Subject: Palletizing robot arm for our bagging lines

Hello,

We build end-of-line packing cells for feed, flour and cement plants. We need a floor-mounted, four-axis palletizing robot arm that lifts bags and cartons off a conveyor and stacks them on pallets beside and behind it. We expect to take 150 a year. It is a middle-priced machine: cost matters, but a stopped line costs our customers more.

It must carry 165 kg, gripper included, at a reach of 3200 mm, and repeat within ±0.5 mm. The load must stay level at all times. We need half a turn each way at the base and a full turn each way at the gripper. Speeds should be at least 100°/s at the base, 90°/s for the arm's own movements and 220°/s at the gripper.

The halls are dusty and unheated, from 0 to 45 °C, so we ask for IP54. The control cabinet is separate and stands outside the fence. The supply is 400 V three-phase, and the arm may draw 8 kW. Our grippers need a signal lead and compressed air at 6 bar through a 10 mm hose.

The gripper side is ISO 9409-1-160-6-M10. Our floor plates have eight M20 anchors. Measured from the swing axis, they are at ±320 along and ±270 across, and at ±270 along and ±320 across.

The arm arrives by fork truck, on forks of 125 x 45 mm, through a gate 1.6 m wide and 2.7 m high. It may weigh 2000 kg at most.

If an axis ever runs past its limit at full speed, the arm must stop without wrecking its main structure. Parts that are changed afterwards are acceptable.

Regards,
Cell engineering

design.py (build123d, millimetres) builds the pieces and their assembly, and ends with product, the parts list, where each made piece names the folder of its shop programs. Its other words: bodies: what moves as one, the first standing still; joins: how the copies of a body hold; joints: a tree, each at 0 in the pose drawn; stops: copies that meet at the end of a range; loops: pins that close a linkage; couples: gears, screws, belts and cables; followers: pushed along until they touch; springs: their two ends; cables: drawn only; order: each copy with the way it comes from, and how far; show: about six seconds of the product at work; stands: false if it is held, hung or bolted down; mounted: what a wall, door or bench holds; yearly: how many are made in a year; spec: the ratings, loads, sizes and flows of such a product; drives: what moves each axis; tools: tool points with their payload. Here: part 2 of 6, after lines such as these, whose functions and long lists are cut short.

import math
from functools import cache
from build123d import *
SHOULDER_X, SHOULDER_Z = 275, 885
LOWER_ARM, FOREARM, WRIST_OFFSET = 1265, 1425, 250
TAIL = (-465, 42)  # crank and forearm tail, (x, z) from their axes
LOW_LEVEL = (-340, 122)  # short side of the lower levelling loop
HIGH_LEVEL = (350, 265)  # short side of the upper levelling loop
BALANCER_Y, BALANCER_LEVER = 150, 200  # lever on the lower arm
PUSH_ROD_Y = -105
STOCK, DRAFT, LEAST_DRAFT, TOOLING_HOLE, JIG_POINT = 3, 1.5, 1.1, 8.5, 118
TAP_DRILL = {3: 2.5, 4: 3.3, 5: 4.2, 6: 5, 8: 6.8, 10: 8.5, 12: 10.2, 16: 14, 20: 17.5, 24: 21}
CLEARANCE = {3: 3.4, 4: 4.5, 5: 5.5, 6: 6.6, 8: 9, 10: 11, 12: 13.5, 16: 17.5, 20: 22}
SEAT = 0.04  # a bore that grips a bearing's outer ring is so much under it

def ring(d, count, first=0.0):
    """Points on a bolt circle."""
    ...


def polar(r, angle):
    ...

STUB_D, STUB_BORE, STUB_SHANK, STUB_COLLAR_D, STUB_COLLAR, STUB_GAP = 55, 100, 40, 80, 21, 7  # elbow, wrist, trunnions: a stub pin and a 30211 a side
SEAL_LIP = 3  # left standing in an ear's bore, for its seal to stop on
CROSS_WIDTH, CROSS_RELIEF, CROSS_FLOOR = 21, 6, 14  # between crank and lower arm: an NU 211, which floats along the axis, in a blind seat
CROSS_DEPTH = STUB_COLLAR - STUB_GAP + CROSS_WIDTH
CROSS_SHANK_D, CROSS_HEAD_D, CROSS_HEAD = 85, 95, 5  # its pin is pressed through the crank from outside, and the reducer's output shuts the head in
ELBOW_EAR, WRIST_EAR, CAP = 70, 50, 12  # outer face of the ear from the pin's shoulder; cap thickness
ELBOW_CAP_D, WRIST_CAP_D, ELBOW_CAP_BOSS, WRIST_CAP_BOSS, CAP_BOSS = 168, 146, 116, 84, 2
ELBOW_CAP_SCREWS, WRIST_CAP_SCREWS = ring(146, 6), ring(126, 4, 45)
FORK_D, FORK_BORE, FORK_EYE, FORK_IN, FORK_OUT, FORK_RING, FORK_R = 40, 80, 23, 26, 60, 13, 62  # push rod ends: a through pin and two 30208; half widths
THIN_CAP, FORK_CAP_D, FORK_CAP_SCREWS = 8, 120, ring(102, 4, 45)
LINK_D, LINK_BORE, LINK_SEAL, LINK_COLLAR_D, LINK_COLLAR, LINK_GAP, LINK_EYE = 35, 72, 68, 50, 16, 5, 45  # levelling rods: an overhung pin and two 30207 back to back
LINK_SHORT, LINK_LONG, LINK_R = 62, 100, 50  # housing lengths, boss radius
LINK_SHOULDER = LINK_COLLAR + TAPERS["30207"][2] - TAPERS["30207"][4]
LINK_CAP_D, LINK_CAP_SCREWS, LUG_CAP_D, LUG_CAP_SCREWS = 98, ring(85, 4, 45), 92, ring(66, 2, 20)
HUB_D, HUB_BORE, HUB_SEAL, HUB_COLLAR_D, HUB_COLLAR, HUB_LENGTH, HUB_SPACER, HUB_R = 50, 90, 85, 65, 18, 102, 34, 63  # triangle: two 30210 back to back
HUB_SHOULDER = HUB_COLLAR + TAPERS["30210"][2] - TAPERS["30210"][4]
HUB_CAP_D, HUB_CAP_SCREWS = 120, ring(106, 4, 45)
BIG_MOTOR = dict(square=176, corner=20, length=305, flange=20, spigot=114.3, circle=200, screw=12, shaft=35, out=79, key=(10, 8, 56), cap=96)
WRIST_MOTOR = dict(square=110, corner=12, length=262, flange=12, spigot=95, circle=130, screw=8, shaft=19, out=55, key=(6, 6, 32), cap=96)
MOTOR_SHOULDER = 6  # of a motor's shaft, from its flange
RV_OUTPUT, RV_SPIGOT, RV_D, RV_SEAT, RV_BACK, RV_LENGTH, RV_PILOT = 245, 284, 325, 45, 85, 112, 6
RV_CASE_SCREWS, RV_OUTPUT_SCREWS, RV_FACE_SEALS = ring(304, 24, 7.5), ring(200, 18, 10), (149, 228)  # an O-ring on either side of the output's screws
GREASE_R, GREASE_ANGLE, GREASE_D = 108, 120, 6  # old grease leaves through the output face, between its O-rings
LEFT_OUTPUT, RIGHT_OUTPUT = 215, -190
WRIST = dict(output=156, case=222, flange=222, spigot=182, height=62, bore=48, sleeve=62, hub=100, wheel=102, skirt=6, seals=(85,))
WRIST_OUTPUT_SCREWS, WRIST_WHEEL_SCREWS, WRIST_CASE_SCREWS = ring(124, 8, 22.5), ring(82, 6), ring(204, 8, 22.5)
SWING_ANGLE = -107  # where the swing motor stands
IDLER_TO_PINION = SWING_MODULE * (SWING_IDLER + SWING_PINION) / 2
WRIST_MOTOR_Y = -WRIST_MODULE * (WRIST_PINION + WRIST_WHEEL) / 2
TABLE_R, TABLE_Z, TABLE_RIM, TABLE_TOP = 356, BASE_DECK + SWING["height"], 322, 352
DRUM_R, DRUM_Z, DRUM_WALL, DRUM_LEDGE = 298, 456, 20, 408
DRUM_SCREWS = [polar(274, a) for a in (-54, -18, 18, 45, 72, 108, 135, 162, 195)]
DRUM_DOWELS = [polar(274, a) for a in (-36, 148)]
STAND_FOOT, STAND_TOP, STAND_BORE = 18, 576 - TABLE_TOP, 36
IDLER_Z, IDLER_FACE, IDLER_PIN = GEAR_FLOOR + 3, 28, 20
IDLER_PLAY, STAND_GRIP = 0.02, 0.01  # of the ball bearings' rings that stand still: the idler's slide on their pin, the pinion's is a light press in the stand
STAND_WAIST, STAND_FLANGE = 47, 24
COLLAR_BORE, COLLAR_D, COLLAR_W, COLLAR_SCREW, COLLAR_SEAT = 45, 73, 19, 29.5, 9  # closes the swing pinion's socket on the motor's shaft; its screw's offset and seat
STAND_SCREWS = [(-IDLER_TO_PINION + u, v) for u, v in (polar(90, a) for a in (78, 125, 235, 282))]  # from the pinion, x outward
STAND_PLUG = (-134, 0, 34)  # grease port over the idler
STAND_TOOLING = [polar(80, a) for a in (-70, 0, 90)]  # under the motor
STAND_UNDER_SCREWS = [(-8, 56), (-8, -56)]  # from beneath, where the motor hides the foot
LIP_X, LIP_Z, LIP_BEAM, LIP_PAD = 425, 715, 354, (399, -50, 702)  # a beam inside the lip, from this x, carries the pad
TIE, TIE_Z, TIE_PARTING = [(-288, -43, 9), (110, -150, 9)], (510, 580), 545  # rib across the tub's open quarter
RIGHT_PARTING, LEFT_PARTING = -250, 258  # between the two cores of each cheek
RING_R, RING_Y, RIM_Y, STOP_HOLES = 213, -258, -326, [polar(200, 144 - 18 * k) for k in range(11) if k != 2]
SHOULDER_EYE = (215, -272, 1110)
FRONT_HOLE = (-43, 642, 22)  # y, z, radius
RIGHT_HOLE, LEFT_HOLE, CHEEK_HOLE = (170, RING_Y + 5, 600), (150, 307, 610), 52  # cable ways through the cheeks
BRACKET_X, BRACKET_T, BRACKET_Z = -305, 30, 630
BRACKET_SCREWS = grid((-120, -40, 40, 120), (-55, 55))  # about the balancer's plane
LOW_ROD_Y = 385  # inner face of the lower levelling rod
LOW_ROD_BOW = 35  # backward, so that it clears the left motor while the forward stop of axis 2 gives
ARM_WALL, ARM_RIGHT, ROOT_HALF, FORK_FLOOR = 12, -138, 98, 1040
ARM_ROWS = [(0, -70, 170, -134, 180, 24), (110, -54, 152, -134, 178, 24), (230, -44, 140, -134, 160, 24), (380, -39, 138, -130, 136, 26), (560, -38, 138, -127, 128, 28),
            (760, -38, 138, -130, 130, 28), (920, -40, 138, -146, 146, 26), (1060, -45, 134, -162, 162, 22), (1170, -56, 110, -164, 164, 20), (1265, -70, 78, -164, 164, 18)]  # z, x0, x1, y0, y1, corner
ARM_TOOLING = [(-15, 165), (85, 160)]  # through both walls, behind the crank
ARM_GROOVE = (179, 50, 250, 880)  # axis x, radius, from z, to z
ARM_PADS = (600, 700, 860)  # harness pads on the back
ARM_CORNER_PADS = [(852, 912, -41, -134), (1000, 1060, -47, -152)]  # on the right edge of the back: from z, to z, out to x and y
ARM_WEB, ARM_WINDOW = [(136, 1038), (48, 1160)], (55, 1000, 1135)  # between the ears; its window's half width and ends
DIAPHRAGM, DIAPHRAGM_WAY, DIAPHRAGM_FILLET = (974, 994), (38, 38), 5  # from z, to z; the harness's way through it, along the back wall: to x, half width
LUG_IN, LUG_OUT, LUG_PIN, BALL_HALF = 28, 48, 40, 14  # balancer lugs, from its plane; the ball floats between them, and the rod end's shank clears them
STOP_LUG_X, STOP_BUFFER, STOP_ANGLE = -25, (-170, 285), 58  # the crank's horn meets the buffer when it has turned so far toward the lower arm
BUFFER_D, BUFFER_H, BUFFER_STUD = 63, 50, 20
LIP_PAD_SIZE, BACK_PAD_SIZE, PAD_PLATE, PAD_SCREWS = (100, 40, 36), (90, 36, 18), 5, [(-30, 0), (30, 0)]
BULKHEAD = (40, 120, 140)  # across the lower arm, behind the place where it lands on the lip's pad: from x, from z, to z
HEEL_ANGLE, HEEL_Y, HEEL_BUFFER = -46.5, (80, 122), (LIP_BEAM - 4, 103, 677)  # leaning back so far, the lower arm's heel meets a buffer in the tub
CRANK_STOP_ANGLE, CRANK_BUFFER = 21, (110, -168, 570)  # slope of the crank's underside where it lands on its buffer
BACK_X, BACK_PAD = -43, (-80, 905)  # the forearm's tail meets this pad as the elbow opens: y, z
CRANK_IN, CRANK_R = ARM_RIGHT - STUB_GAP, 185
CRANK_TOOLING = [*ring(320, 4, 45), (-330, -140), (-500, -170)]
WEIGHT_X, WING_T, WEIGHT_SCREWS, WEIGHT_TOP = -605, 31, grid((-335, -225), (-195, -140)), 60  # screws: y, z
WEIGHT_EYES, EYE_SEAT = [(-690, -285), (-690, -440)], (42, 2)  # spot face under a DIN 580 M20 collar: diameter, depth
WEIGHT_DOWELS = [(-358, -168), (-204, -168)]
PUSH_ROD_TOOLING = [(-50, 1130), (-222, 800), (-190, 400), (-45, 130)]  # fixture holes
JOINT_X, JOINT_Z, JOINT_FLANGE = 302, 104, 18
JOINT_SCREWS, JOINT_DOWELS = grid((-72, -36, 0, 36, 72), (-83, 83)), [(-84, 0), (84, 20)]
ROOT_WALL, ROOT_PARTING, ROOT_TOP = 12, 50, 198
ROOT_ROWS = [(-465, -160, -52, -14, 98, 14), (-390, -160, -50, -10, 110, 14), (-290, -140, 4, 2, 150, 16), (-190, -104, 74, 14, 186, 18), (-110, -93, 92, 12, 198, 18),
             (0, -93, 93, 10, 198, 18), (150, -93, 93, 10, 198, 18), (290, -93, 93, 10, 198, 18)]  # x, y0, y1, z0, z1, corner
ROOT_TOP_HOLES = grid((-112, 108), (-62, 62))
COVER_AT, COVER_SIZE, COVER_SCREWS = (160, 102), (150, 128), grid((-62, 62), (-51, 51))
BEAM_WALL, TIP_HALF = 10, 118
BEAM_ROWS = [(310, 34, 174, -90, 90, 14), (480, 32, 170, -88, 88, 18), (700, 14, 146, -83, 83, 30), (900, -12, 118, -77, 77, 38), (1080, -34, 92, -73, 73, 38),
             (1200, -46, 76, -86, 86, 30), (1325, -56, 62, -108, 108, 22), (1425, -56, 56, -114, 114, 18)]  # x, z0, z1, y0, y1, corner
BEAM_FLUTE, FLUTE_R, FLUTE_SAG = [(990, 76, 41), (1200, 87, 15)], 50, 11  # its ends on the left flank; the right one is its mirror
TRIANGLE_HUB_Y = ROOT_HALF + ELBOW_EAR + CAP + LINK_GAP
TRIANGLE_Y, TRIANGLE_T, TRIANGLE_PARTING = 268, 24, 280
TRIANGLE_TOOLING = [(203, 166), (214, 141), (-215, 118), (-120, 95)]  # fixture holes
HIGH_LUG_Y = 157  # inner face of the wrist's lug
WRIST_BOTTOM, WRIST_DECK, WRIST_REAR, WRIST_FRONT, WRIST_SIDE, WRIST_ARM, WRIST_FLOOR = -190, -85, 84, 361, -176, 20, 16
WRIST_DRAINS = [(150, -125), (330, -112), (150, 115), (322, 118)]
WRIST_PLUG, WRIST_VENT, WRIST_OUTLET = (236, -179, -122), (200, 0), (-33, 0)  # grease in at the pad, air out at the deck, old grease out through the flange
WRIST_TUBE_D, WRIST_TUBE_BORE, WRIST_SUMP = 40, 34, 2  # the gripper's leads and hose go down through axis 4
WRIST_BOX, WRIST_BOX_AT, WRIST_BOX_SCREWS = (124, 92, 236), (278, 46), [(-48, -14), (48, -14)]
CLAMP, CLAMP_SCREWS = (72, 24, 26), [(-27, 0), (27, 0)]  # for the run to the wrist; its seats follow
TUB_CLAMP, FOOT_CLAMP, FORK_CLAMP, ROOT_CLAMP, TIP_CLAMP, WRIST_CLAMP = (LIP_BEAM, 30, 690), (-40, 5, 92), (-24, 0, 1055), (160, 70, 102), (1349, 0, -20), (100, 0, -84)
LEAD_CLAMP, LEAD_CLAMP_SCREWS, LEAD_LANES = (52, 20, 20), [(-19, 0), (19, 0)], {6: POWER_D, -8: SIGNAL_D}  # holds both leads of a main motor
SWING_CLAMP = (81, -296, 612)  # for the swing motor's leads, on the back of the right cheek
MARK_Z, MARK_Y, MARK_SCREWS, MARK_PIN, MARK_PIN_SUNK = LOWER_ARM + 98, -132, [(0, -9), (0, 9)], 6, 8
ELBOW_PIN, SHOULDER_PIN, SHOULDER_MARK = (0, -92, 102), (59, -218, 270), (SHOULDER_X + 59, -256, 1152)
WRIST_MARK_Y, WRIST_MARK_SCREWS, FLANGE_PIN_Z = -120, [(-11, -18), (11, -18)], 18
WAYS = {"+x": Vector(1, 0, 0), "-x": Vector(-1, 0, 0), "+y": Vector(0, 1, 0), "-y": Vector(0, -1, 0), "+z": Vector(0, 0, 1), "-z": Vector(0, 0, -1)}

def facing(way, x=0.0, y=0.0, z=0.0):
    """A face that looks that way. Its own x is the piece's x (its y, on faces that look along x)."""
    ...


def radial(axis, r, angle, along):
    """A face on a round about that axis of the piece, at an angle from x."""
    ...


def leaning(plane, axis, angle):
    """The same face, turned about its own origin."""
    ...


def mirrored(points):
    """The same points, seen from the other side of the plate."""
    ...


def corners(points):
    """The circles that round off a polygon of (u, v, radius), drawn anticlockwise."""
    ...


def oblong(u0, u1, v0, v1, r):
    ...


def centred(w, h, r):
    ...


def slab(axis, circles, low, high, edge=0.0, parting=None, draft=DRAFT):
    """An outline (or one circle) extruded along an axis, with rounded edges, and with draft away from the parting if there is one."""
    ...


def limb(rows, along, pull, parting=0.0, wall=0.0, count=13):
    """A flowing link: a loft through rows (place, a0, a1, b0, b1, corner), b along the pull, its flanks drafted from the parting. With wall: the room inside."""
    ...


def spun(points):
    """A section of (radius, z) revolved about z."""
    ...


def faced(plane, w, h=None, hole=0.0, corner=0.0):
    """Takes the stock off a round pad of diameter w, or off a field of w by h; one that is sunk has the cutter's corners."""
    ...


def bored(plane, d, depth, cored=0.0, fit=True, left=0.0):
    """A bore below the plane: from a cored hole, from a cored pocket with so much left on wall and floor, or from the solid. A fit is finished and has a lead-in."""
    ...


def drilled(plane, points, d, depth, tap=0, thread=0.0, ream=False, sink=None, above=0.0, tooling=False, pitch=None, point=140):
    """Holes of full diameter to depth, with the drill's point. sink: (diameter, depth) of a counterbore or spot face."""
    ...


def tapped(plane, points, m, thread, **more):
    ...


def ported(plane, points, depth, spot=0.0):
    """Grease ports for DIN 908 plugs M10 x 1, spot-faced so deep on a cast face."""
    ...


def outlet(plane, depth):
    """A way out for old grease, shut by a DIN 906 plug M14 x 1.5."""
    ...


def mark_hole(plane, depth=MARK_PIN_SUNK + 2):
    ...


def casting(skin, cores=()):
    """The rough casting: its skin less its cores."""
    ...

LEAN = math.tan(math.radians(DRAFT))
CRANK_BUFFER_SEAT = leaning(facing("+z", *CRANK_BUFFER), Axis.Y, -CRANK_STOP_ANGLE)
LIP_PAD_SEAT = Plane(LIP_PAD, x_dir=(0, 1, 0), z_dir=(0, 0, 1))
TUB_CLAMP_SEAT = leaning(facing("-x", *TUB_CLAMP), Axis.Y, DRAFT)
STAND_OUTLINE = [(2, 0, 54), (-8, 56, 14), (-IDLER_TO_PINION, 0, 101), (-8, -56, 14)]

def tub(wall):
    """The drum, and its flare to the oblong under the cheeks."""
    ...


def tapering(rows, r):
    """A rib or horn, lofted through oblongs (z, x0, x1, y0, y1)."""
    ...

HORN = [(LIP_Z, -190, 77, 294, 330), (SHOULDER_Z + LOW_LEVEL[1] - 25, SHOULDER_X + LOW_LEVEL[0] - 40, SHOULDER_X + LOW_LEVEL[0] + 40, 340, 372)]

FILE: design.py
@cache
def turntable_skin():
    """Under the lip it has draft toward the foot; the cheeks above have theirs along y."""
    axis, lug = (SHOULDER_X, SHOULDER_Z), (SHOULDER_X + LOW_LEVEL[0], SHOULDER_Z + LOW_LEVEL[1])
    lobe = [(*axis, 187), (140, 552, 45)]
    pocket = [(140, 552, 30), (270, 682, 16), (130, 716, 20)]
    x, _, z = TUB_CLAMP
    beam = slab("y", corners([(x + LEAN * (LIP_Z + 9 - z), LIP_Z + 9, 1), (x - LEAN * 150, z - 150, 1), (LIP_X + 30, z - 150, 1), (LIP_X + 30, LIP_Z + 9, 1)]), -300, 330)  # takes the forward stop of axis 2 to both cheeks
    heel = slab("x", corners([(LEFT_OUTPUT + 17, LIP_Z + 8, 1), (LEFT_OUTPUT + 19, LIP_Z - 20, 10), (330, 604, 1), (330, LIP_Z + 8, 1)]), 96, LIP_X + 20)  # carries the left cheek down into the wall
    with BuildPart() as skin:
        add(tub(0))
        add([spun([(0, 300), (254, 300), (256, DRUM_LEDGE - 8), (266, DRUM_LEDGE + 2), (0, DRUM_LEDGE + 2)]), tub(DRUM_WALL).cut(beam, heel)], mode=Mode.SUBTRACT)
        add(slab("y", corners([(60, 400, 2), (104, 400, 2), (112, 465, 2), (162, 517, 2), (110, 590, 2), (60, 590, 2)]), RING_Y - 14, RING_Y + 2))  # fills the wedge between wall and right cheek
        add(slab("z", oblong(-400, 81, -400, -150, 20), 300, 800), mode=Mode.SUBTRACT)  # room for the swing motor
        add(slab("x", oblong(-300, -72, 470, 800, 30), -400, 60), mode=Mode.SUBTRACT)  # and for the crank
        # right cheek: ring, rim and the pocket under it
        add(slab("y", [(*axis, RING_R + 0.5), (94, 480, 14), (160, 480, 14), (LIP_X - 25, LIP_Z, 20)], RING_Y, RIGHT_OUTPUT - 20, 4, RIGHT_PARTING))
        add(slab("y", lobe, RIM_Y, RIGHT_PARTING, 5, RIGHT_PARTING))
        add(slab("z", [(*SHOULDER_EYE[:2], 27), (SHOULDER_EYE[0] + 24, RIGHT_PARTING + 2, 4), (SHOULDER_EYE[0] - 24, RIGHT_PARTING + 2, 4)], 1040, SHOULDER_EYE[2] + STOCK, 2))
        add([slab("y", [(*axis, 170.5)], RIM_Y - 10, RIGHT_OUTPUT - RV_SEAT - STOCK, 0, RIM_Y - 10), slab("y", pocket, RIM_Y - 10, RING_Y + 5, 4, RIM_Y - 10)], mode=Mode.SUBTRACT)
        x, y, z = SWING_CLAMP
        add(slab("x", oblong(y - 30, RING_Y + 2, z - 14, z + 14, 4), x, x + 20))
        # left cheek, and the horn for the lower levelling rod
        add(slab("y", [(*axis, 188), (112, LIP_Z + 1, 14), (LIP_X - 43, LIP_Z + 1, 20)], LEFT_OUTPUT + 20, 288, 5, LEFT_PARTING))
        add(slab("y", [(*axis, 190.5)], LEFT_OUTPUT + 14, 302, 6, LEFT_PARTING))
        add(slab("y", [(*axis, 169)], LEFT_OUTPUT + RV_SEAT + STOCK, 305, 0, 305), mode=Mode.SUBTRACT)
        add(tapering([(LIP_Z - 60, -150, 40, 299, 309), *HORN], 4))
        add(slab("y", [(*lug, LINK_R + 0.5)], LOW_ROD_Y - LINK_GAP - LINK_EYE, LOW_ROD_Y - LINK_GAP + STOCK, 2, LOW_ROD_Y - LINK_GAP - LINK_EYE / 2))
        add(slab("y", [(*lug, LINK_R - 1)], 300, LOW_ROD_Y - LINK_GAP - LINK_EYE, 0, 300), mode=Mode.SUBTRACT)
        # pad for the balancer bracket, and its gussets, which run out into the tub's wall
        add(slab("z", oblong(BRACKET_X - 5.8, BRACKET_X + 32, -33, 313, 4), BRACKET_Z - 85, LIP_Z, 2, LIP_Z, LEAST_DRAFT))
        add([tapering([(TIE_PARTING - 4, BRACKET_X + 22, foot, y - 8, y + 8), (LIP_Z, BRACKET_X + 10, top, y - 12, y + 12)], 3) for y, top, foot in ((178, -212, -232), (296, -110, -114))])
        # the tie, the post under the right cheek, and the boss between them for the crank's buffer
        x, y, z = CRANK_BUFFER
        add([slab("z", TIE, *TIE_Z, 3, TIE_PARTING), slab("z", [(x - 9, -262, 19), (x - 6, -230, 20)], 375, TIE_Z[0] + 10, 3, TIE_PARTING)])
        add(slab("z", [(x, y, 26), (x + 10, -225, 17)], TIE_Z[0] - 6, TIE_Z[1] + 6, 3, TIE_PARTING))  # it clears two of the table's screws
        add(CRANK_BUFFER_SEAT * slab("z", [(0, 0, BUFFER_D / 2 + 6)], 0, 40), mode=Mode.SUBTRACT)
        # seats for the heel's buffer, the lip's pad and the pointer of axis 2
        x, y, z = HEEL_BUFFER
        add(slab("y", corners([(x, z - 72, 1), (x + 12, z - 60, 1), (x + 12, LIP_Z, 1), (x, LIP_Z, 1)]), y - 34, y + 34))
        x, y, z = LIP_PAD
        add(slab("x", oblong(y - LIP_PAD_SIZE[0] / 2 - 6, y + LIP_PAD_SIZE[0] / 2 + 6, z, LIP_Z + 20, 5), LIP_BEAM - 10, LIP_X + 10), mode=Mode.SUBTRACT)
        add(slab("y", [(*axis, CRANK_R + 8)], RIGHT_OUTPUT - 10, CRANK_IN + 8), mode=Mode.SUBTRACT)  # the crank turns past the beam
        x, y, z = SHOULDER_MARK
        add(slab("x", corners([(y + 2, z - 76, 2), (y + 32, z - 76, 2), (y + 17, z, 2), (y - 17, z, 2), (y - 17, z - 28, 4), (y + 2, z - 52, 6)]), x - 16, x + 16))
        add(slab("y", [(*LEFT_HOLE[::2], 36)], LEFT_HOLE[1] - 17, LEFT_HOLE[1], 2, LEFT_HOLE[1] - 17))  # seat of the left grommet
    return skin.part


def turntable_cores():
    axis = (SHOULDER_X, SHOULDER_Z)
    return [slab("y", [(*axis, RV_SPIGOT / 2 - STOCK)], -340, 340), slab("y", [(*RIGHT_HOLE[::2], CHEEK_HOLE / 2)], -300, -200), slab("y", [(*LEFT_HOLE[::2], CHEEK_HOLE / 2)], 225, 330), slab("x", [FRONT_HOLE], 330, 450)]


def make_turntable():
    with BuildPart() as turntable:
        casting(turntable_skin(), turntable_cores())
        foot = facing("-z", z=TABLE_TOP)
        for y in (-152, 152):
            faced(foot.shift_origin((0, y, TABLE_TOP)), 2 * DRUM_R + 10, 306)
        tapped(foot, mirrored(DRUM_SCREWS), 16, 42)
        drilled(foot, mirrored(DRUM_DOWELS), 12, 22, ream=True)
        for way, y in (("-y", RIGHT_OUTPUT - RV_SEAT), ("+y", LEFT_OUTPUT + RV_SEAT)):
            seat = facing(way, SHOULDER_X, y, SHOULDER_Z)
            bored(seat.offset(STOCK), RV_D + 7, STOCK, cored=RV_SPIGOT - 2 * STOCK, fit=False)
            bored(seat, RV_SPIGOT, 32, cored=RV_SPIGOT - 2 * STOCK)
            tapped(seat, RV_CASE_SCREWS, 12, 36)
        tapped(facing("-y", SHOULDER_X, RING_Y, SHOULDER_Z), STOP_HOLES, 12, 24)  # for movable stops
        lug = facing("+y", SHOULDER_X + LOW_LEVEL[0], LOW_ROD_Y - LINK_GAP, SHOULDER_Z + LOW_LEVEL[1])
        faced(lug, 2 * LINK_R + 8)
        bored(lug, LINK_D, LINK_EYE + STOCK + 1)
        pad = facing("-x", BRACKET_X, BALANCER_Y, BRACKET_Z)
        faced(pad, 372, 184)
        tapped(pad, BRACKET_SCREWS, 16, 36)
        faced(facing("+z", *SHOULDER_EYE), 58, 58)
        tapped(facing("+z", *SHOULDER_EYE), [(0, 0)], 24, 42)
        tapped(LIP_PAD_SEAT, PAD_SCREWS, 6, 13)
        for plane in (facing("-x", *HEEL_BUFFER), CRANK_BUFFER_SEAT):
            tapped(plane, [(0, 0)], 12, BUFFER_STUD + 3)
        tapped(facing("+z", *SHOULDER_MARK), MARK_SCREWS, 6, 14)
        tapped(TUB_CLAMP_SEAT, CLAMP_SCREWS, 6, 12)
        tapped(facing("-x", *SWING_CLAMP), LEAD_CLAMP_SCREWS, 5, 10)
    return turntable.part


STAND_HALF, COLLAR_Z = BIG_MOTOR["square"] / 2 + 3, STAND_TOP - MOTOR_SHOULDER - COLLAR_W / 2
COLLAR_PORT = Plane(Rot(0, 0, -SWING_ANGLE) * facing("-x", -STAND_HALF, COLLAR_SCREW, COLLAR_Z).location)  # a key reaches the collar's screw from the rear
COLLAR_TURN = -90 - SWING_ANGLE


@cache
def motor_stand_skin():
    flange = STAND_TOP - STAND_FLANGE
    with BuildPart() as skin:
        add(slab("z", STAND_OUTLINE, -STOCK, STAND_FOOT, 2, STAND_FOOT / 2))
        add(spun([(0, 10), (53, 10), (53, STAND_FOOT), (STAND_WAIST, STAND_FOOT + 6), (STAND_WAIST + 3, 150), (70, flange + 2), (0, flange + 2)]))
        add(slab("z", [(-IDLER_TO_PINION + 10, 0, 62)], 10, STAND_PLUG[2] + 2, 8, 0))
        add(Rot(0, 0, -SWING_ANGLE) * slab("z", centred(2 * STAND_HALF, 2 * STAND_HALF, 12), flange, STAND_TOP + STOCK, 2, 0))
    return skin.part


def motor_stand_cores():
    return [spun([(0, -30), (33, -30), (33, 150), (54, STAND_TOP - STAND_FLANGE + 2), (54, STAND_TOP + 30), (0, STAND_TOP + 30)])]


def make_motor_stand():
    with BuildPart() as stand:
        casting(motor_stand_skin(), motor_stand_cores())
        foot, top = facing("-z"), facing("+z", z=STAND_TOP)
        drilled(top.offset(STOCK), STAND_TOOLING, TOOLING_HOLE, STAND_FLANGE + STOCK + 1, tooling=True)
        faced(foot.shift_origin((-74, 0, 0)), 270, 212)
        bored(foot, 72 - STAND_GRIP, STAND_BORE, cored=66)
        bored(facing("-z", -IDLER_TO_PINION), IDLER_PIN, 17)
        tapped(foot, mirrored(STAND_UNDER_SCREWS), 8, 22)
        faced(top, 262, hole=108)
        bored(top, BIG_MOTOR["spigot"], 8, cored=108)
        tapped(top, ring(BIG_MOTOR["circle"], 4, 45 - SWING_ANGLE), 12, 29)
        ported(facing("+z", *STAND_PLUG[:2], STAND_PLUG[2] + 2), [(0, 0)], STAND_PLUG[2] + 6, 2)
        drilled(COLLAR_PORT, [(0, 0)], TAP_DRILL[10], STAND_HALF - 38, tap=10, thread=14)
        drilled(facing("+z", z=STAND_FOOT), STAND_SCREWS, TOOLING_HOLE, STAND_FOOT + STOCK + 1, tooling=True)
    return stand.part


# ================================================================ lower arm, crank, counterweight, push rod
ARM_HUB = [(24, 0, 152), (0, 0, 150)]
BACK_PAD_SEAT = leaning(Plane((BACK_X - LEAN * BACK_PAD[0], *BACK_PAD), x_dir=(0, 0, 1), z_dir=(-1, 0, 0)), Axis.Z, DRAFT)
ARM_OUTLET, CRANK_OUTLET = radial("y", 135, GREASE_ANGLE, LEFT_OUTPUT - 15), radial("y", CRANK_R, GREASE_ANGLE, RIGHT_OUTPUT + 23)
CROSS_NIPPLE = facing("+y", y=ARM_RIGHT + CROSS_DEPTH + CROSS_RELIEF + CROSS_FLOOR)
EAR_NIPPLE = facing("+z", 0, ROOT_HALF + STUB_COLLAR + 2, LOWER_ARM + 87)  # the left ear has no cap to carry one


@cache
def lower_arm_skin():
    ear, face = ROOT_HALF + ELBOW_EAR + STOCK, HEEL_BUFFER[0] - BUFFER_H - SHOULDER_X
    heel = [Vector(u, v).rotate(Axis.Z, HEEL_ANGLE) for u, v in ((face, -125), (-75, -112), (face - 32, -242), (face, -242))]
    with BuildPart() as skin:
        add(limb(ARM_ROWS, "z", "y", count=15))
        add(slab("y", ARM_HUB, ARM_RIGHT + 1, 186, 10, 0))
        add(slab("y", [(0, 0, 136)], 150, LEFT_OUTPUT + RV_PILOT + STOCK, 0, 0))
        add(slab("y", [(0, 0, 72)], ARM_RIGHT - STOCK, -100, 0, 0))
        add(slab("y", [(0, LOWER_ARM, 90)], -ear, ear, 2, 0))
        add(slab("y", [(-BALANCER_LEVER, 0, 42), (-120, -50, 20), (-120, 50, 20)], BALANCER_Y - LUG_OUT, BALANCER_Y + LUG_OUT + STOCK, 3))
        add(slab("y", [(80, 262, 14), (80, 300, 14), (45, 322, 14), (STOP_LUG_X + 5, 322, 10), (STOP_LUG_X + 5, 258, 10)], -218, -110, 6, 0))
        add(slab("y", oblong(-20, 20, LOWER_ARM + 70, MARK_Z + 1, 6), MARK_Y - 22, MARK_Y + 22, 2))
        add([slab("y", oblong(-58, -20, z - 30, z + 30, 12), -30, 30, 4, 0) for z in ARM_PADS])
        add(slab("y", oblong(BACK_X, -20, BACK_PAD[1] - 56, BACK_PAD[1] + 56, 8), BACK_PAD[0] - 24, 0, 2, 0))
        add([slab("y", oblong(x, -10, low, high, 6), y, 0, 3, 0) for low, high, x, y in ARM_CORNER_PADS])
        add(slab("y", corners([(p.X, p.Y, 6) for p in heel]), *HEEL_Y, 3))
    return skin.part


def arm_groove(wall=0):
    """The shallow trough up the front, which runs out at both ends."""
    x, r, low, high = ARM_GROOVE
    ends = [(r + wall - 12, 0, z) for z in (low, high)]
    section = Wire([Edge.make_three_point_arc(ends[0], (r + wall, 0, (low + high) / 2), ends[1]), *Wire.make_polygon([ends[1], (0, 0, high), (0, 0, low), ends[0]], close=False).edges()])
    return Pos(x, 0, 0) * Solid.revolve(Face(section), 360, Axis.Z)


def lower_arm_cores():
    inner, bore = ROOT_HALF + STUB_GAP, STUB_BORE / 2 - STOCK
    room = limb([(20, *ARM_ROWS[0][1:3], -110, 170, 24), *ARM_ROWS[1:7], (FORK_FLOOR - 16, -44, 135, -158, 158, 22)], "z", "y", wall=ARM_WALL)
    (floor, deck), (front, side), neck_back = DIAPHRAGM, DIAPHRAGM_WAY, -28
    room = room.split(Plane.XY.offset(floor), Keep.BOTTOM).solid()
    room = room.fillet(DIAPHRAGM_FILLET, room.faces().sort_by(Axis.Z)[-1].edges())
    way = slab("z", oblong(neck_back, front, -side, side, 24), floor - 10, deck + 10)
    hub = slab("y", [(u, v, r - 16) for u, v, r in ARM_HUB], -94, 172, 10)
    window = slab("x", oblong(-45, 55, -200, 112, 30), -60, 240).fuse(slab("x", oblong(-45, 125, -200, -15, 30), 20, 238))
    neck = slab("z", oblong(neck_back, 118, -100, 100, 26), deck, FORK_FLOOR + 90, DIAPHRAGM_FILLET)
    fork = slab("x", oblong(-inner, inner, FORK_FLOOR, LOWER_ARM + 140, 34), 20, 180).fuse(slab("x", oblong(-inner, inner, FORK_FLOOR + 32, LOWER_ARM + 140, 10), -130, 30))
    ((x0, z0), (x1, z1)), (half, low, high) = ARM_WEB, ARM_WINDOW
    web = slab("y", corners([(x0, z0 - 18, 1), (x0, z0, 8), (x1, z1, 5), (x1 - 12, z1 - 9, 5), (x0 - 19, z0 + 1, 8), (x0 - 19, z0 - 18, 1)]), -inner - 5, inner + 5)
    seat = slab("y", [(0, 0, bore)], ARM_RIGHT - 40, ARM_RIGHT + CROSS_DEPTH - STOCK).fuse(slab("y", [(0, 0, 42)], ARM_RIGHT, ARM_RIGHT + CROSS_DEPTH + CROSS_RELIEF))
    boss = slab("y", [(0, 0, 68)], ARM_RIGHT, CROSS_NIPPLE.origin.Y, 6)
    hollow = slab("y", [(62, 275, 14), (45, 302, 14), (22, 302, 8), (22, 270, 8)], -200, -100, 4)
    pads = [slab("x", oblong(y - 40, y + 40, z - 18, z + up, 6), x - 20, x) for (x, y, z), up in ((FOOT_CLAMP, 60), (FORK_CLAMP, 14))]
    back, under, over = BULKHEAD
    bulkhead = slab("y", corners([(back, under, 8), (112, under - 3, 20), (140, under - 30, 1), (180, under - 30, 1), (180, over + 45, 1), (136, over + 45, 1), (112, over + 3, 30), (back, over, 8)]), -140, 190)
    inside = room.cut(arm_groove(ARM_WALL - 1)).fuse(hub).cut(bulkhead)
    inside = inside.fuse(window, way, neck, fork, hollow, slab("y", [(0, 0, 70)], 160, 260), slab("y", [(0, LOWER_ARM, bore)], -210, 210)).cut(web, boss, *pads)
    return [inside.fuse(slab("x", oblong(-half, half, low, high, 32), 20, 180)), seat, arm_groove(),
            slab("y", oblong(-270, -147, -80, 80, 10), BALANCER_Y - LUG_IN, BALANCER_Y + LUG_IN, 3).fuse(slab("y", [(-BALANCER_LEVER, 0, LUG_PIN / 2 - STOCK)], 90, 212))]


def make_lower_arm():
    with BuildPart() as arm:
        casting(lower_arm_skin(), lower_arm_cores())
        drilled(facing("+y", y=30), mirrored([(-48, z) for z in ARM_PADS]), TOOLING_HOLE, 61, tooling=True)
        drilled(facing("+y", y=176), mirrored(ARM_TOOLING), TOOLING_HOLE, 30, tooling=True)
        drilled(facing("-y", y=-134), ARM_TOOLING, TOOLING_HOLE, 24, tooling=True)
        left, right = facing("+y", y=LEFT_OUTPUT + RV_PILOT), facing("-y", y=ARM_RIGHT)
        faced(left, 280, hole=140)
        bored(left, RV_OUTPUT, RV_PILOT, cored=140)
        tapped(left.offset(-RV_PILOT), RV_OUTPUT_SCREWS, 16, 29)  # blind, since grease stands on these screws
        drilled(left.offset(-RV_PILOT), [polar(GREASE_R, -GREASE_ANGLE)], GREASE_D, 17)
        outlet(ARM_OUTLET, 28)
        faced(right, 150, hole=STUB_BORE - 2 * STOCK)
        bored(right, STUB_BORE - SEAT, CROSS_DEPTH, cored=84)
        tapped(right.offset(-CROSS_DEPTH - CROSS_RELIEF), [(0, 0)], 6, CROSS_FLOOR + 2)
        for way in ("+y", "-y"):
            ear = facing(way, 0, WAYS[way].Y * (ROOT_HALF + ELBOW_EAR), LOWER_ARM)
            faced(ear, 184, hole=STUB_BORE - 2 * STOCK)
            bored(ear, STUB_BORE - SEAT, ELBOW_EAR - STUB_GAP - SEAL_LIP, cored=STUB_BORE - 2 * STOCK)
            tapped(ear, ELBOW_CAP_SCREWS, 8, 22)
        drilled(EAR_NIPPLE, [(0, 0)], TAP_DRILL[6], 38, tap=6, thread=8)
        lug = facing("+y", -BALANCER_LEVER, BALANCER_Y + LUG_OUT)
        bored(lug.offset(STOCK), LUG_CAP_D + 4, STOCK, cored=LUG_PIN - 2 * STOCK, fit=False)
        bored(lug, LUG_PIN, 2 * LUG_OUT + 1, cored=LUG_PIN - 2 * STOCK)
        tapped(lug, LUG_CAP_SCREWS, 6, 14)
        faced(facing("-x", STOP_LUG_X, -178, 290), 84, 96)
        tapped(facing("-x", STOP_LUG_X, *STOP_BUFFER), [(0, 0)], 12, BUFFER_STUD + 3)
        tapped(BACK_PAD_SEAT, PAD_SCREWS, 6, 18)
        mark_hole(facing("-y", *SHOULDER_PIN))
        for seat in (FOOT_CLAMP, FORK_CLAMP):
            tapped(facing("+x", *seat), CLAMP_SCREWS, 6, 12)
        tapped(facing("+z", 0, MARK_Y, MARK_Z + 1), MARK_SCREWS, 6, 14)
    return arm.part


CRANK_PARTING = -160
CROSS_SHANK = CRANK_IN - RIGHT_OUTPUT - CROSS_HEAD

@cache
def crank_skin():
    fork = [(*TAIL, FORK_R + 1), (-470, -92, 20), (-250, -92, 20), (-228, -8, 26)]
    wing = [(WEIGHT_X + 6, -100, 9), (WEIGHT_X + 6, -222, 9), (WEIGHT_X + WING_T - 9, -222, 9), (WEIGHT_X + WING_T + 9, -116, -9), (WEIGHT_X + 58, -99, 8)]
    face = [Vector(STOP_LUG_X - BUFFER_H, STOP_BUFFER[1] + up).rotate(Axis.Z, STOP_ANGLE) for up in (-110, 40)]
    horn = corners([*[(p.X, p.Y, 8) for p in face], (-350, -60, 8)])
    with BuildPart() as skin:
        add(slab("y", [(0, 0, CRANK_R), (-330, 20, -60), (WEIGHT_X + 22, -108, 18), (WEIGHT_X + 22, -212, 18)], RIGHT_OUTPUT + 5, CRANK_IN - 3, 5, CRANK_PARTING))
        add(slab("y", [(0, 0, 136)], RIGHT_OUTPUT - RV_PILOT - STOCK, -170, 0, CRANK_PARTING))
        add(slab("y", [(0, 0, 60)], -155, CRANK_IN + STOCK, 0, CRANK_PARTING))
        add(slab("y", fork, PUSH_ROD_Y - FORK_OUT + 3, PUSH_ROD_Y + FORK_OUT - 3, 5))
        add(slab("y", [(*TAIL, FORK_R)], PUSH_ROD_Y - FORK_OUT - STOCK, PUSH_ROD_Y + FORK_OUT + STOCK))
        add(slab("y", wing, -375, -170, 3))
        add(slab("z", corners([(WEIGHT_X + 20, -372, 4), (WEIGHT_X + 62, -372, 8), (WEIGHT_X + 62, -340, 16), (WEIGHT_X + 86, -322, 16), (WEIGHT_X + 86, -175, 4), (WEIGHT_X + 20, -175, 4)]), -106, -92, 3))  # its top flange
        add(slab("y", horn, RIGHT_OUTPUT + 7, CRANK_IN - 5, 3, CRANK_PARTING))
    return skin.part


def crank_cores():
    slot = slab("y", [(-290, 120, 10), (-560, 120, 10), (-560, -60, 10), (-300, -62, 30), (-275, 0, 20)], PUSH_ROD_Y - FORK_IN, PUSH_ROD_Y + FORK_IN, 3)
    return [slot.fuse(slab("y", [(*TAIL, FORK_BORE / 2 - STOCK)], -210, 0)), slab("y", [(0, 0, CROSS_SHANK_D / 2 - STOCK)], -230, -110)]


def fork_seats(x, z):
    """Both cheeks of a push rod fork: faced, bored in line from one side, tapped for the caps."""
    for way in ("-y", "+y"):
        cheek = facing(way, x, PUSH_ROD_Y + WAYS[way].Y * FORK_OUT, z)
        bored(cheek.offset(STOCK), 2 * FORK_R + 4, STOCK, cored=FORK_BORE - 2 * STOCK, fit=False)
        tapped(cheek, FORK_CAP_SCREWS, 5, 15)
    bored(facing("+y", x, PUSH_ROD_Y + FORK_OUT, z), FORK_BORE - SEAT, 2 * FORK_OUT + STOCK + 1, cored=FORK_BORE - 2 * STOCK)


def make_crank():
    with BuildPart() as crank:
        casting(crank_skin(), crank_cores())
        drilled(facing("+y", y=CRANK_IN - 3), mirrored(CRANK_TOOLING), TOOLING_HOLE, 38, tooling=True)
        outer, inner = facing("-y", y=RIGHT_OUTPUT - RV_PILOT), facing("+y", y=CRANK_IN)
        cored = CROSS_SHANK_D - 2 * STOCK
        faced(outer, 280, hole=cored)
        bored(outer, RV_OUTPUT, RV_PILOT, cored=cored)
        bored(outer.offset(-RV_PILOT), CROSS_HEAD_D + 1, CROSS_HEAD, cored=cored, fit=False)
        bored(outer.offset(-RV_PILOT - CROSS_HEAD), CROSS_SHANK_D, CROSS_SHANK + STOCK + 1, cored=cored)
        tapped(outer.offset(-RV_PILOT), RV_OUTPUT_SCREWS, 16, 29)
        drilled(outer.offset(-RV_PILOT), [polar(GREASE_R, GREASE_ANGLE)], GREASE_D, 25)
        outlet(CRANK_OUTLET, CRANK_R - GREASE_R + 1)
        faced(inner, 126)
        fork_seats(*TAIL)
        seat = facing("-x", WEIGHT_X)
        faced(seat.shift_origin((WEIGHT_X, -260, -161)), 240, 150)
        drilled(seat, mirrored(WEIGHT_DOWELS), 10, 18, ream=True)
        drilled(facing("+x", WEIGHT_X + WING_T), WEIGHT_SCREWS, CLEARANCE[16], WING_T + 1)  # hardened washers in place of spot faces
    return crank.part


@cache
def counterweight_skin():
    plan = [(WEIGHT_X - 37, -513, 36), (WEIGHT_X - 23, -205, 22), (-820, -207, 24), (-590, -300, 228), (-662, -517, 32)]
    with BuildPart() as skin:
        add(slab("z", plan, -215, WEIGHT_TOP, 16, -100))
        add(slab("x", [(-400, -230, 1), (-560, -118, 1), (-600, -260, 1)], -900, -580), mode=Mode.SUBTRACT)
        add(slab("x", oblong(-378, -190, -212, -92, 10), WEIGHT_X - 20, WEIGHT_X + STOCK))
    return skin.part


def counterweight_cores():
    """Slots from below keep every wall castable."""
    return [slab("z", oblong(x0, x1, y0, y1, 6), -260, 12, 5) for x0, x1, y0, y1 in ((-670, -656, -500, -228), (-728, -714, -465, -228), (-786, -772, -380, -228))]


def make_counterweight():
    with BuildPart() as weight:
        casting(counterweight_skin(), counterweight_cores())
        seat = facing("+x", WEIGHT_X)
        faced(seat.shift_origin((WEIGHT_X, -284, -152)), 196, 128)
        tapped(seat, WEIGHT_SCREWS, 16, 36)
        drilled(seat, WEIGHT_DOWELS, 10, 14, ream=True)
        tapped(facing("+z", z=WEIGHT_TOP), WEIGHT_EYES, 20, 36, sink=EYE_SEAT)
    return weight.part


@cache
def push_rod_skin():
    """From its lower pin."""
    bow = [(0, 0, 54), (22, 90, 40), (-20, 340, -80), (-20, 940, -80), (16, 1195, 34), (0, LOWER_ARM, 54), (-132, 1010, 120), (-132, 330, 120)]
    with BuildPart() as skin:
        add(slab("y", bow, -18, 18, 6, 0))
        add([slab("y", [(0, z, 50)], -FORK_EYE - STOCK, FORK_EYE + STOCK, 0, 0) for z in (0, LOWER_ARM)])
    return skin.part


def push_rod_cores():
    return [slab("y", [(0, z, FORK_D / 2 - STOCK)], -55, 55) for z in (0, LOWER_ARM)]


def make_push_rod():
    with BuildPart() as push_rod:
        casting(push_rod_skin(), push_rod_cores())
        drilled(facing("-y", y=-18), PUSH_ROD_TOOLING, TOOLING_HOLE, 37, tooling=True)
        for z in (0, LOWER_ARM):
            for way in ("+y", "-y"):
                faced(facing(way, 0, WAYS[way].Y * FORK_EYE, z), 104)
            bored(facing("-y", 0, -FORK_EYE, z), FORK_D, 2 * FORK_EYE + 0.5, cored=FORK_D - 2 * STOCK)
    return push_rod.part


# ================================================================ forearm
@cache
def forearm_root_skin():
    with BuildPart() as skin:
        add(limb(ROOT_ROWS, "x", "z", ROOT_PARTING, count=17))
        add(slab("y", [(*TAIL, FORK_R)], PUSH_ROD_Y - FORK_OUT - STOCK, PUSH_ROD_Y + FORK_OUT + STOCK))
        add(slab("y", [(0, 0, 76), (70, 50, 20), (-110, 50, 20)], -90, 90, 8))
        add(slab("y", [(0, 0, 62)], -ROOT_HALF - STOCK, ROOT_HALF + STOCK))
        add(slab("x", oblong(-96, 96, JOINT_Z - 98, JOINT_Z + 98, 12), JOINT_X - 32, JOINT_X + STOCK, 2))
        (x, z), (w, h) = COVER_AT, COVER_SIZE
        add(slab("y", oblong(x - w / 2 - 4, x + w / 2 + 4, z - h / 2 - 4, z + h / 2 + 4, 18), -ROOT_HALF - STOCK, -72))
        add([slab("z", [(x, y, 14)], ROOT_TOP - 26, ROOT_TOP - 4, 3) for x, y in ROOT_TOP_HOLES])
    return skin.part


def forearm_root_cores():
    room = limb([(-325, -148, -14, -2, 134, 16), *ROOT_ROWS[2:-1], (JOINT_X - 30, *ROOT_ROWS[-1][1:])], "x", "z", ROOT_PARTING, ROOT_WALL)
    (x, z), (w, h) = COVER_AT, COVER_SIZE
    keep = [slab("z", [(x, y, 14)], ROOT_TOP - 26, ROOT_TOP, 3) for x, y in ROOT_TOP_HOLES] + [slab("y", [(0, 0, 62)], *sorted((s * 58, s * 100)), 4) for s in (1, -1)]
    keep.append(slab("y", oblong(x - w / 2 - 4, x + w / 2 + 4, z - h / 2 - 4, z + h / 2 + 4, 18), -110, -76, 3))
    keep.append(slab("y", oblong(ROOT_CLAMP[0] - 18, ROOT_CLAMP[0] + 18, ROOT_CLAMP[2] - 42, ROOT_CLAMP[2] + 42, 6), ROOT_CLAMP[1], 100))
    openings = [slab("x", oblong(-68, 68, JOINT_Z - 58, JOINT_Z + 58, 20), JOINT_X - 50, JOINT_X + 50), slab("z", oblong(-100, 84, -57, 57, 16), -120, 40),
                slab("y", oblong(x - 50, x + 50, z - 40, z + 40, 20), -140, -60), slab("y", [(0, 0, STUB_D / 2 - STOCK)], -135, 135)]
    slot = slab("y", oblong(-560, -345, -70, 170, 10), PUSH_ROD_Y - FORK_IN, PUSH_ROD_Y + FORK_IN, 3)
    return [room.cut(*keep).fuse(*openings), slot.fuse(slab("y", [(*TAIL, FORK_BORE / 2 - STOCK)], -210, 0))]


def make_forearm_root():
    with BuildPart() as root:
        casting(forearm_root_skin(), forearm_root_cores())
        for way in ("+y", "-y"):
            hub = facing(way, y=WAYS[way].Y * ROOT_HALF)
            faced(hub, 128)
            bored(hub, STUB_D, ROOT_HALF - 55, cored=STUB_D - 2 * STOCK)
        fork_seats(*TAIL)
        window = facing("-y", COVER_AT[0], -ROOT_HALF, COVER_AT[1])
        faced(window, COVER_SIZE[0] + 12, COVER_SIZE[1] + 12)
        tapped(window, COVER_SCREWS, 5, 13)
        tapped(facing("-y", *ROOT_CLAMP), [(v, u) for u, v in CLAMP_SCREWS], 6, 12)
        joint = facing("+x", JOINT_X, 0, JOINT_Z)
        faced(joint, 200, 204)
        tapped(joint, JOINT_SCREWS, 12, 25)
        drilled(joint, JOINT_DOWELS, 10, 18, ream=True)
        tapped(facing("+z", z=ROOT_TOP), ROOT_TOP_HOLES, 8, 16, sink=(22, 2))  # for the user's valves
        mark_hole(facing("-y", *ELBOW_PIN), ROOT_WALL + 3)
    return root.part


def beam_flute(side):
    """The shallow hollow in a flank, which runs out at both ends."""
    start, end = [Vector(x, side * (y + FLUTE_R), z) for x, y, z in BEAM_FLUTE]
    length = (end - start).length
    ends = [(FLUTE_R, 0, z) for z in (0, length)]
    section = Wire([Edge.make_three_point_arc(ends[0], (FLUTE_R + FLUTE_SAG, 0, length / 2), ends[1]), *Wire.make_polygon([ends[1], (0, 0, length), (0, 0, 0), ends[0]], close=False).edges()])
    return Plane(start, x_dir=(end - start).cross(Vector(0, 1, 0)), z_dir=end - start) * Solid.revolve(Face(section), 360, Axis.Z)


@cache
def forearm_beam_skin():
    with BuildPart() as skin:
        add(limb(BEAM_ROWS, "x", "y"))
        add([beam_flute(side) for side in (1, -1)], mode=Mode.SUBTRACT)
        add(slab("x", oblong(-96, 96, JOINT_Z - 98, JOINT_Z + 98, 12), JOINT_X - STOCK, JOINT_X + JOINT_FLANGE))
        add(slab("y", [(FOREARM, 0, 64)], -TIP_HALF - STOCK, TIP_HALF + STOCK, 0, 0))
    return skin.part


def forearm_beam_cores():
    room = limb([(JOINT_X - 50, 36, 172, -84, 84, 22), (JOINT_X + 20, 36, 172, -84, 84, 22), *BEAM_ROWS[1:-1], (FOREARM - 60, -56, 59, -104, 104, 22)], "x", "y", wall=BEAM_WALL)
    gap = slab("z", oblong(FOREARM - 92, FOREARM + 110, -72, 72, 36), -100, 100)
    ledge = slab("z", oblong(TIP_CLAMP[0] - 22, TIP_CLAMP[0] + 14, -42, 42, 6), -80, TIP_CLAMP[2])
    return [room.fuse(gap, slab("y", [(FOREARM, 0, STUB_D / 2 - STOCK)], -155, 155)).cut(ledge)]


def make_forearm_beam():
    with BuildPart() as beam:
        casting(forearm_beam_skin(), forearm_beam_cores())
        for way in ("+y", "-y"):
            ear = facing(way, FOREARM, WAYS[way].Y * TIP_HALF)
            faced(ear, 132)
            bored(ear, STUB_D, TIP_HALF - 71, cored=STUB_D - 2 * STOCK)
        joint = facing("-x", JOINT_X, 0, JOINT_Z)
        faced(joint, 196, 204)
        drilled(joint, JOINT_SCREWS, CLEARANCE[12], JOINT_FLANGE + 1)  # hardened washers in place of spot faces
        drilled(joint, mirrored(JOINT_DOWELS), 10, 14, ream=True)
        tapped(facing("+z", *TIP_CLAMP), [(v, u) for u, v in CLAMP_SCREWS], 6, 12)
    return beam.part


# ================================================================ levelling linkage
def link_housing(mouth, length):
    """The seats of an overhung pivot, from the plane of its mouth: both faces, the bearing bore from the cap's side, the seal bore from the mouth, the cap's holes."""
    back = Plane(mouth.origin - mouth.z_dir * length, x_dir=mouth.x_dir, z_dir=-mouth.z_dir)
    bored(mouth.offset(STOCK), 2 * LINK_R + 6, STOCK, cored=LINK_SEAL - 2 * STOCK, fit=False)
    faced(back, 2 * LINK_R + 6, hole=LINK_SEAL - 2 * STOCK)
    bored(back, LINK_BORE - SEAT, length + LINK_GAP - LINK_SHOULDER, cored=LINK_SEAL - 2 * STOCK)
    bored(mouth, LINK_SEAL, LINK_SHOULDER - LINK_GAP + 1, cored=LINK_SEAL - 2 * STOCK)
    tapped(back, LINK_CAP_SCREWS, 5, 15)


def link_eye(face):
    """The eye that holds an overhung pin, from the face that its collar bears on."""
    faced(face, 2 * LINK_R + 4)
    faced(Plane(face.origin - face.z_dir * LINK_EYE, x_dir=face.x_dir, z_dir=-face.z_dir), 2 * LINK_R + 4)
    bored(face, LINK_D, LINK_EYE + 0.5, cored=LINK_D - 2 * STOCK)


REAR_BOSS_Y = LOW_ROD_Y - LINK_GAP


@cache
def triangle_skin():
    web = [(0, 0, 58), (*HIGH_LEVEL, 42), (*LOW_LEVEL, 42)]
    rim = [(LOW_LEVEL[0] + 20, LOW_LEVEL[1] + 36, 11), (HIGH_LEVEL[0] - 20, HIGH_LEVEL[1] + 22, 11)]
    with BuildPart() as skin:
        add(slab("y", web, TRIANGLE_Y + 2, TRIANGLE_Y + TRIANGLE_T, 5, TRIANGLE_PARTING))
        add(slab("y", rim, TRIANGLE_Y + 1, 340, 5, TRIANGLE_PARTING))
        add(slab("y", [(0, 0, HUB_R + 2)], TRIANGLE_HUB_Y - STOCK, TRIANGLE_HUB_Y + HUB_LENGTH + STOCK + 4, 0, TRIANGLE_PARTING))
        add(slab("y", [(*HIGH_LEVEL, LINK_R + 1.5)], TRIANGLE_Y - STOCK, TRIANGLE_Y + LINK_LONG + STOCK, 0, TRIANGLE_PARTING))
        add(slab("y", [(*LOW_LEVEL, LINK_R + 1.5)], TRIANGLE_Y, REAR_BOSS_Y + STOCK, 0, TRIANGLE_PARTING))
    return skin.part


def triangle_cores():
    seats = [slab("y", [(*at, LINK_SEAL / 2 - STOCK)], 235, 415) for at in (HIGH_LEVEL, LOW_LEVEL)]
    return [*seats, slab("y", [(0, 0, HUB_SEAL / 2 - STOCK)], 150, 325), slab("y", [(30, 102, 24)], 245, 315)]


def make_triangle():
    with BuildPart() as triangle:
        casting(triangle_skin(), triangle_cores())
        drilled(facing("-y", y=TRIANGLE_Y + 2), TRIANGLE_TOOLING, TOOLING_HOLE, TRIANGLE_T, tooling=True)
        link_housing(facing("-y", HIGH_LEVEL[0], TRIANGLE_Y, HIGH_LEVEL[1]), LINK_LONG)
        bored(facing("-y", LOW_LEVEL[0], TRIANGLE_Y, LOW_LEVEL[1]), 2 * LINK_R + 6, REAR_BOSS_Y - LINK_LONG - TRIANGLE_Y - STOCK, cored=LINK_SEAL - 2 * STOCK, fit=False)
        link_housing(facing("+y", LOW_LEVEL[0], REAR_BOSS_Y, LOW_LEVEL[1]), LINK_LONG)
        mouth, back = facing("-y", y=TRIANGLE_HUB_Y), facing("+y", y=TRIANGLE_HUB_Y + HUB_LENGTH)
        faced(mouth, 2 * HUB_R + 6, hole=HUB_SEAL - 2 * STOCK)
        bored(back.offset(STOCK + 4), 2 * HUB_R + 8, STOCK + 4, cored=HUB_SEAL - 2 * STOCK, fit=False)
        bored(back, HUB_BORE - SEAT, HUB_LENGTH + LINK_GAP - HUB_SHOULDER, cored=HUB_SEAL - 2 * STOCK)
        bored(mouth, HUB_SEAL, HUB_SHOULDER - LINK_GAP + 1, cored=HUB_SEAL - 2 * STOCK)
        tapped(back, HUB_CAP_SCREWS, 5, 15)
    return triangle.part


def rod_skin(length, housing, eye, bow):
    """A levelling rod along x, with its plain eye at 0 and its bearing eye at the far end; each spans (y0, y1). Near that end it is bowed aside."""
    mid = sum(eye) / 2
    rows = [(0, -43, 43, eye[0] + 1, eye[1] - 1, 10), (120, -38, 38, eye[0] + 1, eye[1] - 1, 10), (300, -31, 31, eye[0], eye[1], 10), (length - 330, -31 - bow, 31 - bow, eye[0], eye[1], 10),
            (length - 110, -35 - bow / 2, 35 - bow / 2, eye[0], eye[1] + 2, 10), (length, -42, 42, eye[0], eye[1] + 6, 10)]
    with BuildPart() as skin:
        add(limb(rows, "x", "y", mid))
        add(slab("y", [(0, 0, 46)], eye[0] - STOCK, eye[1] + STOCK, 0, mid))
        add(slab("y", [(length, 0, LINK_R - 2)], housing[0] - STOCK, housing[1] + STOCK, 0, mid))
    return skin.part


def rod_cores(length, housing, eye):
    return [slab("y", [(0, 0, LINK_D / 2 - STOCK)], eye[0] - 30, eye[1] + 30), slab("y", [(length, 0, LINK_SEAL / 2 - STOCK)], housing[0] - 30, housing[1] + 30)]


UPPER_ROD = (FOREARM, (HIGH_LUG_Y + LINK_EYE + LINK_GAP, HIGH_LUG_Y + LINK_EYE + LINK_GAP + LINK_SHORT), (TRIANGLE_Y - LINK_GAP - LINK_EYE, TRIANGLE_Y - LINK_GAP), 0)
LOWER_ROD = (LOWER_ARM, (LOW_ROD_Y, LOW_ROD_Y + LINK_SHORT), (LOW_ROD_Y, LOW_ROD_Y + LINK_EYE), LOW_ROD_BOW)


def levelling_rod(length, housing, eye, bow, pin_side):
    with BuildPart() as link:
        casting(rod_skin(length, housing, eye, bow), rod_cores(length, housing, eye))
        drilled(facing("+y", y=eye[1]), [(90, 0), (length / 2, bow / 2), (length - 90, 0.4 * bow)], TOOLING_HOLE, LINK_EYE + 1, above=4, tooling=True)
        link_eye(facing(pin_side, y=eye[pin_side == "+y"]))
        link_housing(facing("-y", length, housing[0]), LINK_SHORT)
    return link.part


def make_upper_levelling_rod():
    return levelling_rod(*UPPER_ROD, "+y")


def make_lower_levelling_rod():
    return levelling_rod(*LOWER_ROD, "-y")


# ================================================================ wrist
WRIST_SPREAD = (HIGH_LUG_Y - WRIST_SIDE) * math.tan(math.radians(LEAST_DRAFT))  # of its front, toward the lug
WRIST_PLAN = corners([(WRIST_REAR, WRIST_SIDE, 4), (WRIST_FRONT, WRIST_SIDE, 44), (WRIST_FRONT + WRIST_SPREAD, HIGH_LUG_Y, 4), (WRIST_REAR, HIGH_LUG_Y, 4)])


@cache
def wrist_housing_skin():
    """It has draft along y, from the inner face of the lug; the well between its walls has draft upward."""
    inner, outer, low, spread = TIP_HALF + STUB_GAP, TIP_HALF + WRIST_EAR, WRIST_BOTTOM, WRIST_SPREAD
    arm, wall = WRIST_SIDE + WRIST_ARM / 2, HIGH_LUG_Y - 9
    belly = [(-30, 50, 10), (-55, -25, 10), (-22, -112, 120), (62, low + 2, 130)]
    right = corners([*belly, (230, low + 2, 8), (230, WRIST_DECK - 3, 8), (92, WRIST_DECK - 3, 95), (68, 25, 10)])
    left = corners([*belly, (WRIST_FRONT + spread + 0.5, low + 2, 8), (WRIST_FRONT + spread + 0.5, 235, 8), (322, 235, 8), (84, 46, 60)])
    front = corners([(-100, WRIST_DECK - 25, 2), (HIGH_LUG_Y, WRIST_DECK - 25, 2), (HIGH_LUG_Y, 205, 6), (118, 150, 60), (72, 55, 60), (-42, 24, 60)])
    wedge = [(WRIST_FRONT, WRIST_SIDE, 0), (WRIST_FRONT + spread, HIGH_LUG_Y, 0), (WRIST_FRONT - spread - 8, HIGH_LUG_Y, 0), (WRIST_FRONT - 8, WRIST_SIDE, 0)]
    corner = Pos(WRIST_FRONT - 38, HIGH_LUG_Y - 36) * (Solid.make_box(90, 90, 175, Plane((0, 0, low - 10))) - spun([(0, low - 20), (45, low - 20), (47.5, -75), (70, -20), (0, -20)]))
    tower = corners([(330, -10, 8), (366, -10, 8), (390, 70, 14), (390, 175, 14), (384, 262, 8), (312, 262, 8), (300, 200, 8)])
    with BuildPart() as skin:
        add(slab("z", WRIST_PLAN, low, WRIST_DECK - 1, 3))
        add(slab("z", oblong(0, WRIST_FRONT - 11, WRIST_SIDE + WRIST_ARM - 2, wall + 1, 28), low + WRIST_FLOOR, WRIST_DECK + 5, 4, 0), mode=Mode.SUBTRACT)
        add(slab("x", oblong(-138, -70, -98, 0, 26), 330, 380), mode=Mode.SUBTRACT)
        add(slab("y", right, WRIST_SIDE, WRIST_SIDE + WRIST_ARM, 5, arm))
        add(slab("y", left, wall, HIGH_LUG_Y + 8, 4, HIGH_LUG_Y))
        add(slab("x", front, WRIST_FRONT - 30, WRIST_FRONT + 20) & slab("z", wedge, low, 300))
        add(corner, mode=Mode.SUBTRACT)
        add(slab("y", tower, wall + 3, 190, 5, HIGH_LUG_Y))
        add(slab("y", [(*HIGH_LEVEL, LINK_R - 1)], HIGH_LUG_Y, HIGH_LUG_Y + LINK_EYE + STOCK, 0, HIGH_LUG_Y))
        add(slab("y", [(*HIGH_LEVEL, LINK_R + 2)], 120, HIGH_LUG_Y, 0, 120), mode=Mode.SUBTRACT)
        add([slab("y", [(0, 0, 75)], *sorted((s * inner, s * (outer + STOCK))), 2, parting) for s, parting in ((1, HIGH_LUG_Y), (-1, arm))])
        add(slab("y", [(0, 0, 78)], -200, -outer - STOCK, 0, -200), mode=Mode.SUBTRACT)
        add(slab("y", oblong(WRIST_PLUG[0] - 26, WRIST_PLUG[0] + 26, WRIST_PLUG[2] - 26, WRIST_PLUG[2] + 26, 6), WRIST_PLUG[1] - STOCK, WRIST_SIDE + 2, 0, 0))
        # gear case, with the deck for the motor and the box
        add(slab("z", [(WRIST_OFFSET, 0, 105)], low + 5, WRIST_DECK + STOCK, 3, low))
        add(slab("z", [(WRIST_OFFSET, 0, 113)], low - STOCK, low + 30, 2, low + 5))
        add(slab("z", oblong(WRIST_OFFSET - 60, WRIST_OFFSET + 60, WRIST_SIDE + 0.5, WRIST_MOTOR_Y + 60, 14), low + 5, WRIST_DECK + STOCK, 3, low))
        x, y, z = WRIST_CLAMP  # its post, and the rib from there to the gear case
        add([slab("z", oblong(x - 14, x + 14, y - 41, y + 41, 6), low + 5, z, 2, low), slab("z", oblong(x, WRIST_OFFSET - 90, y - 8, y + 8, 4), low + 5, z - 6, 3, low)])
    return skin.part


WRIST_GEAR_Z = WRIST_BOTTOM - WRIST["height"] + WRIST["wheel"]


def wrist_housing_cores():
    gear_room = slab("z", [(WRIST_OFFSET, 0, 86 - STOCK)], WRIST_BOTTOM - STOCK - 1, WRIST_DECK - 24, 0, WRIST_BOTTOM - 40, LEAST_DRAFT)
    tube_way = slab("z", [(WRIST_OFFSET, 0, WRIST_TUBE_D / 2 + 1 - STOCK)], WRIST_DECK - 30, WRIST_DECK + 20, 0, WRIST_BOTTOM, LEAST_DRAFT)
    pinion_room = slab("z", [(WRIST_OFFSET, WRIST_MOTOR_Y, WRIST_MOTOR["spigot"] / 2 - STOCK)], WRIST_BOTTOM + 28, WRIST_DECK + STOCK + 1, 0, 0, LEAST_DRAFT)
    return [gear_room.fuse(tube_way), pinion_room, slab("y", [(0, 0, STUB_BORE / 2 - STOCK)], -210, 210)]


def stub_ear(ear):
    """An ear that takes the bearing, seal and cap of a stub pin."""
    bored(ear.offset(STOCK), WRIST_CAP_D + 8, STOCK, cored=STUB_BORE - 2 * STOCK, fit=False)
    bored(ear, STUB_BORE - SEAT, WRIST_EAR - STUB_GAP - SEAL_LIP, cored=STUB_BORE - 2 * STOCK)
    tapped(ear, WRIST_CAP_SCREWS, 6, 18)


def make_wrist_housing():
    with BuildPart() as wrist:
        casting(wrist_housing_skin(), wrist_housing_cores())
        drilled(facing("+z", z=WRIST_BOTTOM + WRIST_FLOOR), WRIST_DRAINS, TOOLING_HOLE, WRIST_FLOOR + 1, tooling=True)
        under = facing("-z", WRIST_OFFSET, 0, WRIST_BOTTOM)
        faced(under, 232, hole=166)
        bored(under, WRIST["spigot"], 9, cored=166)
        bored(under.offset(-9), 172, 66, cored=166, fit=False)
        tapped(under, WRIST_CASE_SCREWS, 8, 20)
        tapped(under, [(u, -WRIST_MARK_Y - v) for u, v in WRIST_MARK_SCREWS], 5, 12)
        motor = facing("+z", WRIST_OFFSET, WRIST_MOTOR_Y, WRIST_DECK)
        bored(motor.offset(STOCK), 154, STOCK, cored=89, fit=False)
        bored(motor, WRIST_MOTOR["spigot"], 8, cored=89)
        tapped(motor, ring(WRIST_MOTOR["circle"], 4, 45), 8, 15)
        ported(facing("+z", *WRIST_VENT, WRIST_DECK + STOCK), [(0, 0)], 29, 2)
        tapped(facing("+z", *WRIST_BOX_AT, WRIST_DECK + STOCK), WRIST_BOX_SCREWS, 5, 12)
        tapped(facing("+z", *WRIST_CLAMP), [(v, u) for u, v in CLAMP_SCREWS], 6, 12)
        centre, (seal, wide) = facing("+z", WRIST_OFFSET, 0, WRIST_DECK + STOCK), SEALS[WRIST_TUBE_D]
        bored(centre, seal, wide, cored=WRIST_TUBE_D + 2 - 2 * STOCK)
        bored(centre.offset(-wide), WRIST_TUBE_D + 2, 21, cored=WRIST_TUBE_D + 2 - 2 * STOCK, fit=False)
        for way in ("+y", "-y"):
            stub_ear(facing(way, y=WAYS[way].Y * (TIP_HALF + WRIST_EAR)))
        port = facing("-y", *WRIST_PLUG)
        faced(port, 76)
        ported(port, [(0, 0)], 34)
        lug = facing("+y", HIGH_LEVEL[0], HIGH_LUG_Y + LINK_EYE, HIGH_LEVEL[1])
        faced(lug, 2 * LINK_R + 4)
        bored(lug, LINK_D, LINK_EYE + STOCK + 1)
        tapped(facing("-y", HIGH_LEVEL[0], HIGH_LUG_Y, HIGH_LEVEL[1]), LUG_CAP_SCREWS, 6, 14)
        tapped(facing("+x", 390, 170, 120), [(0, -20), (0, 20)], 8, 16)  # for the user's own brackets
    return wrist.part
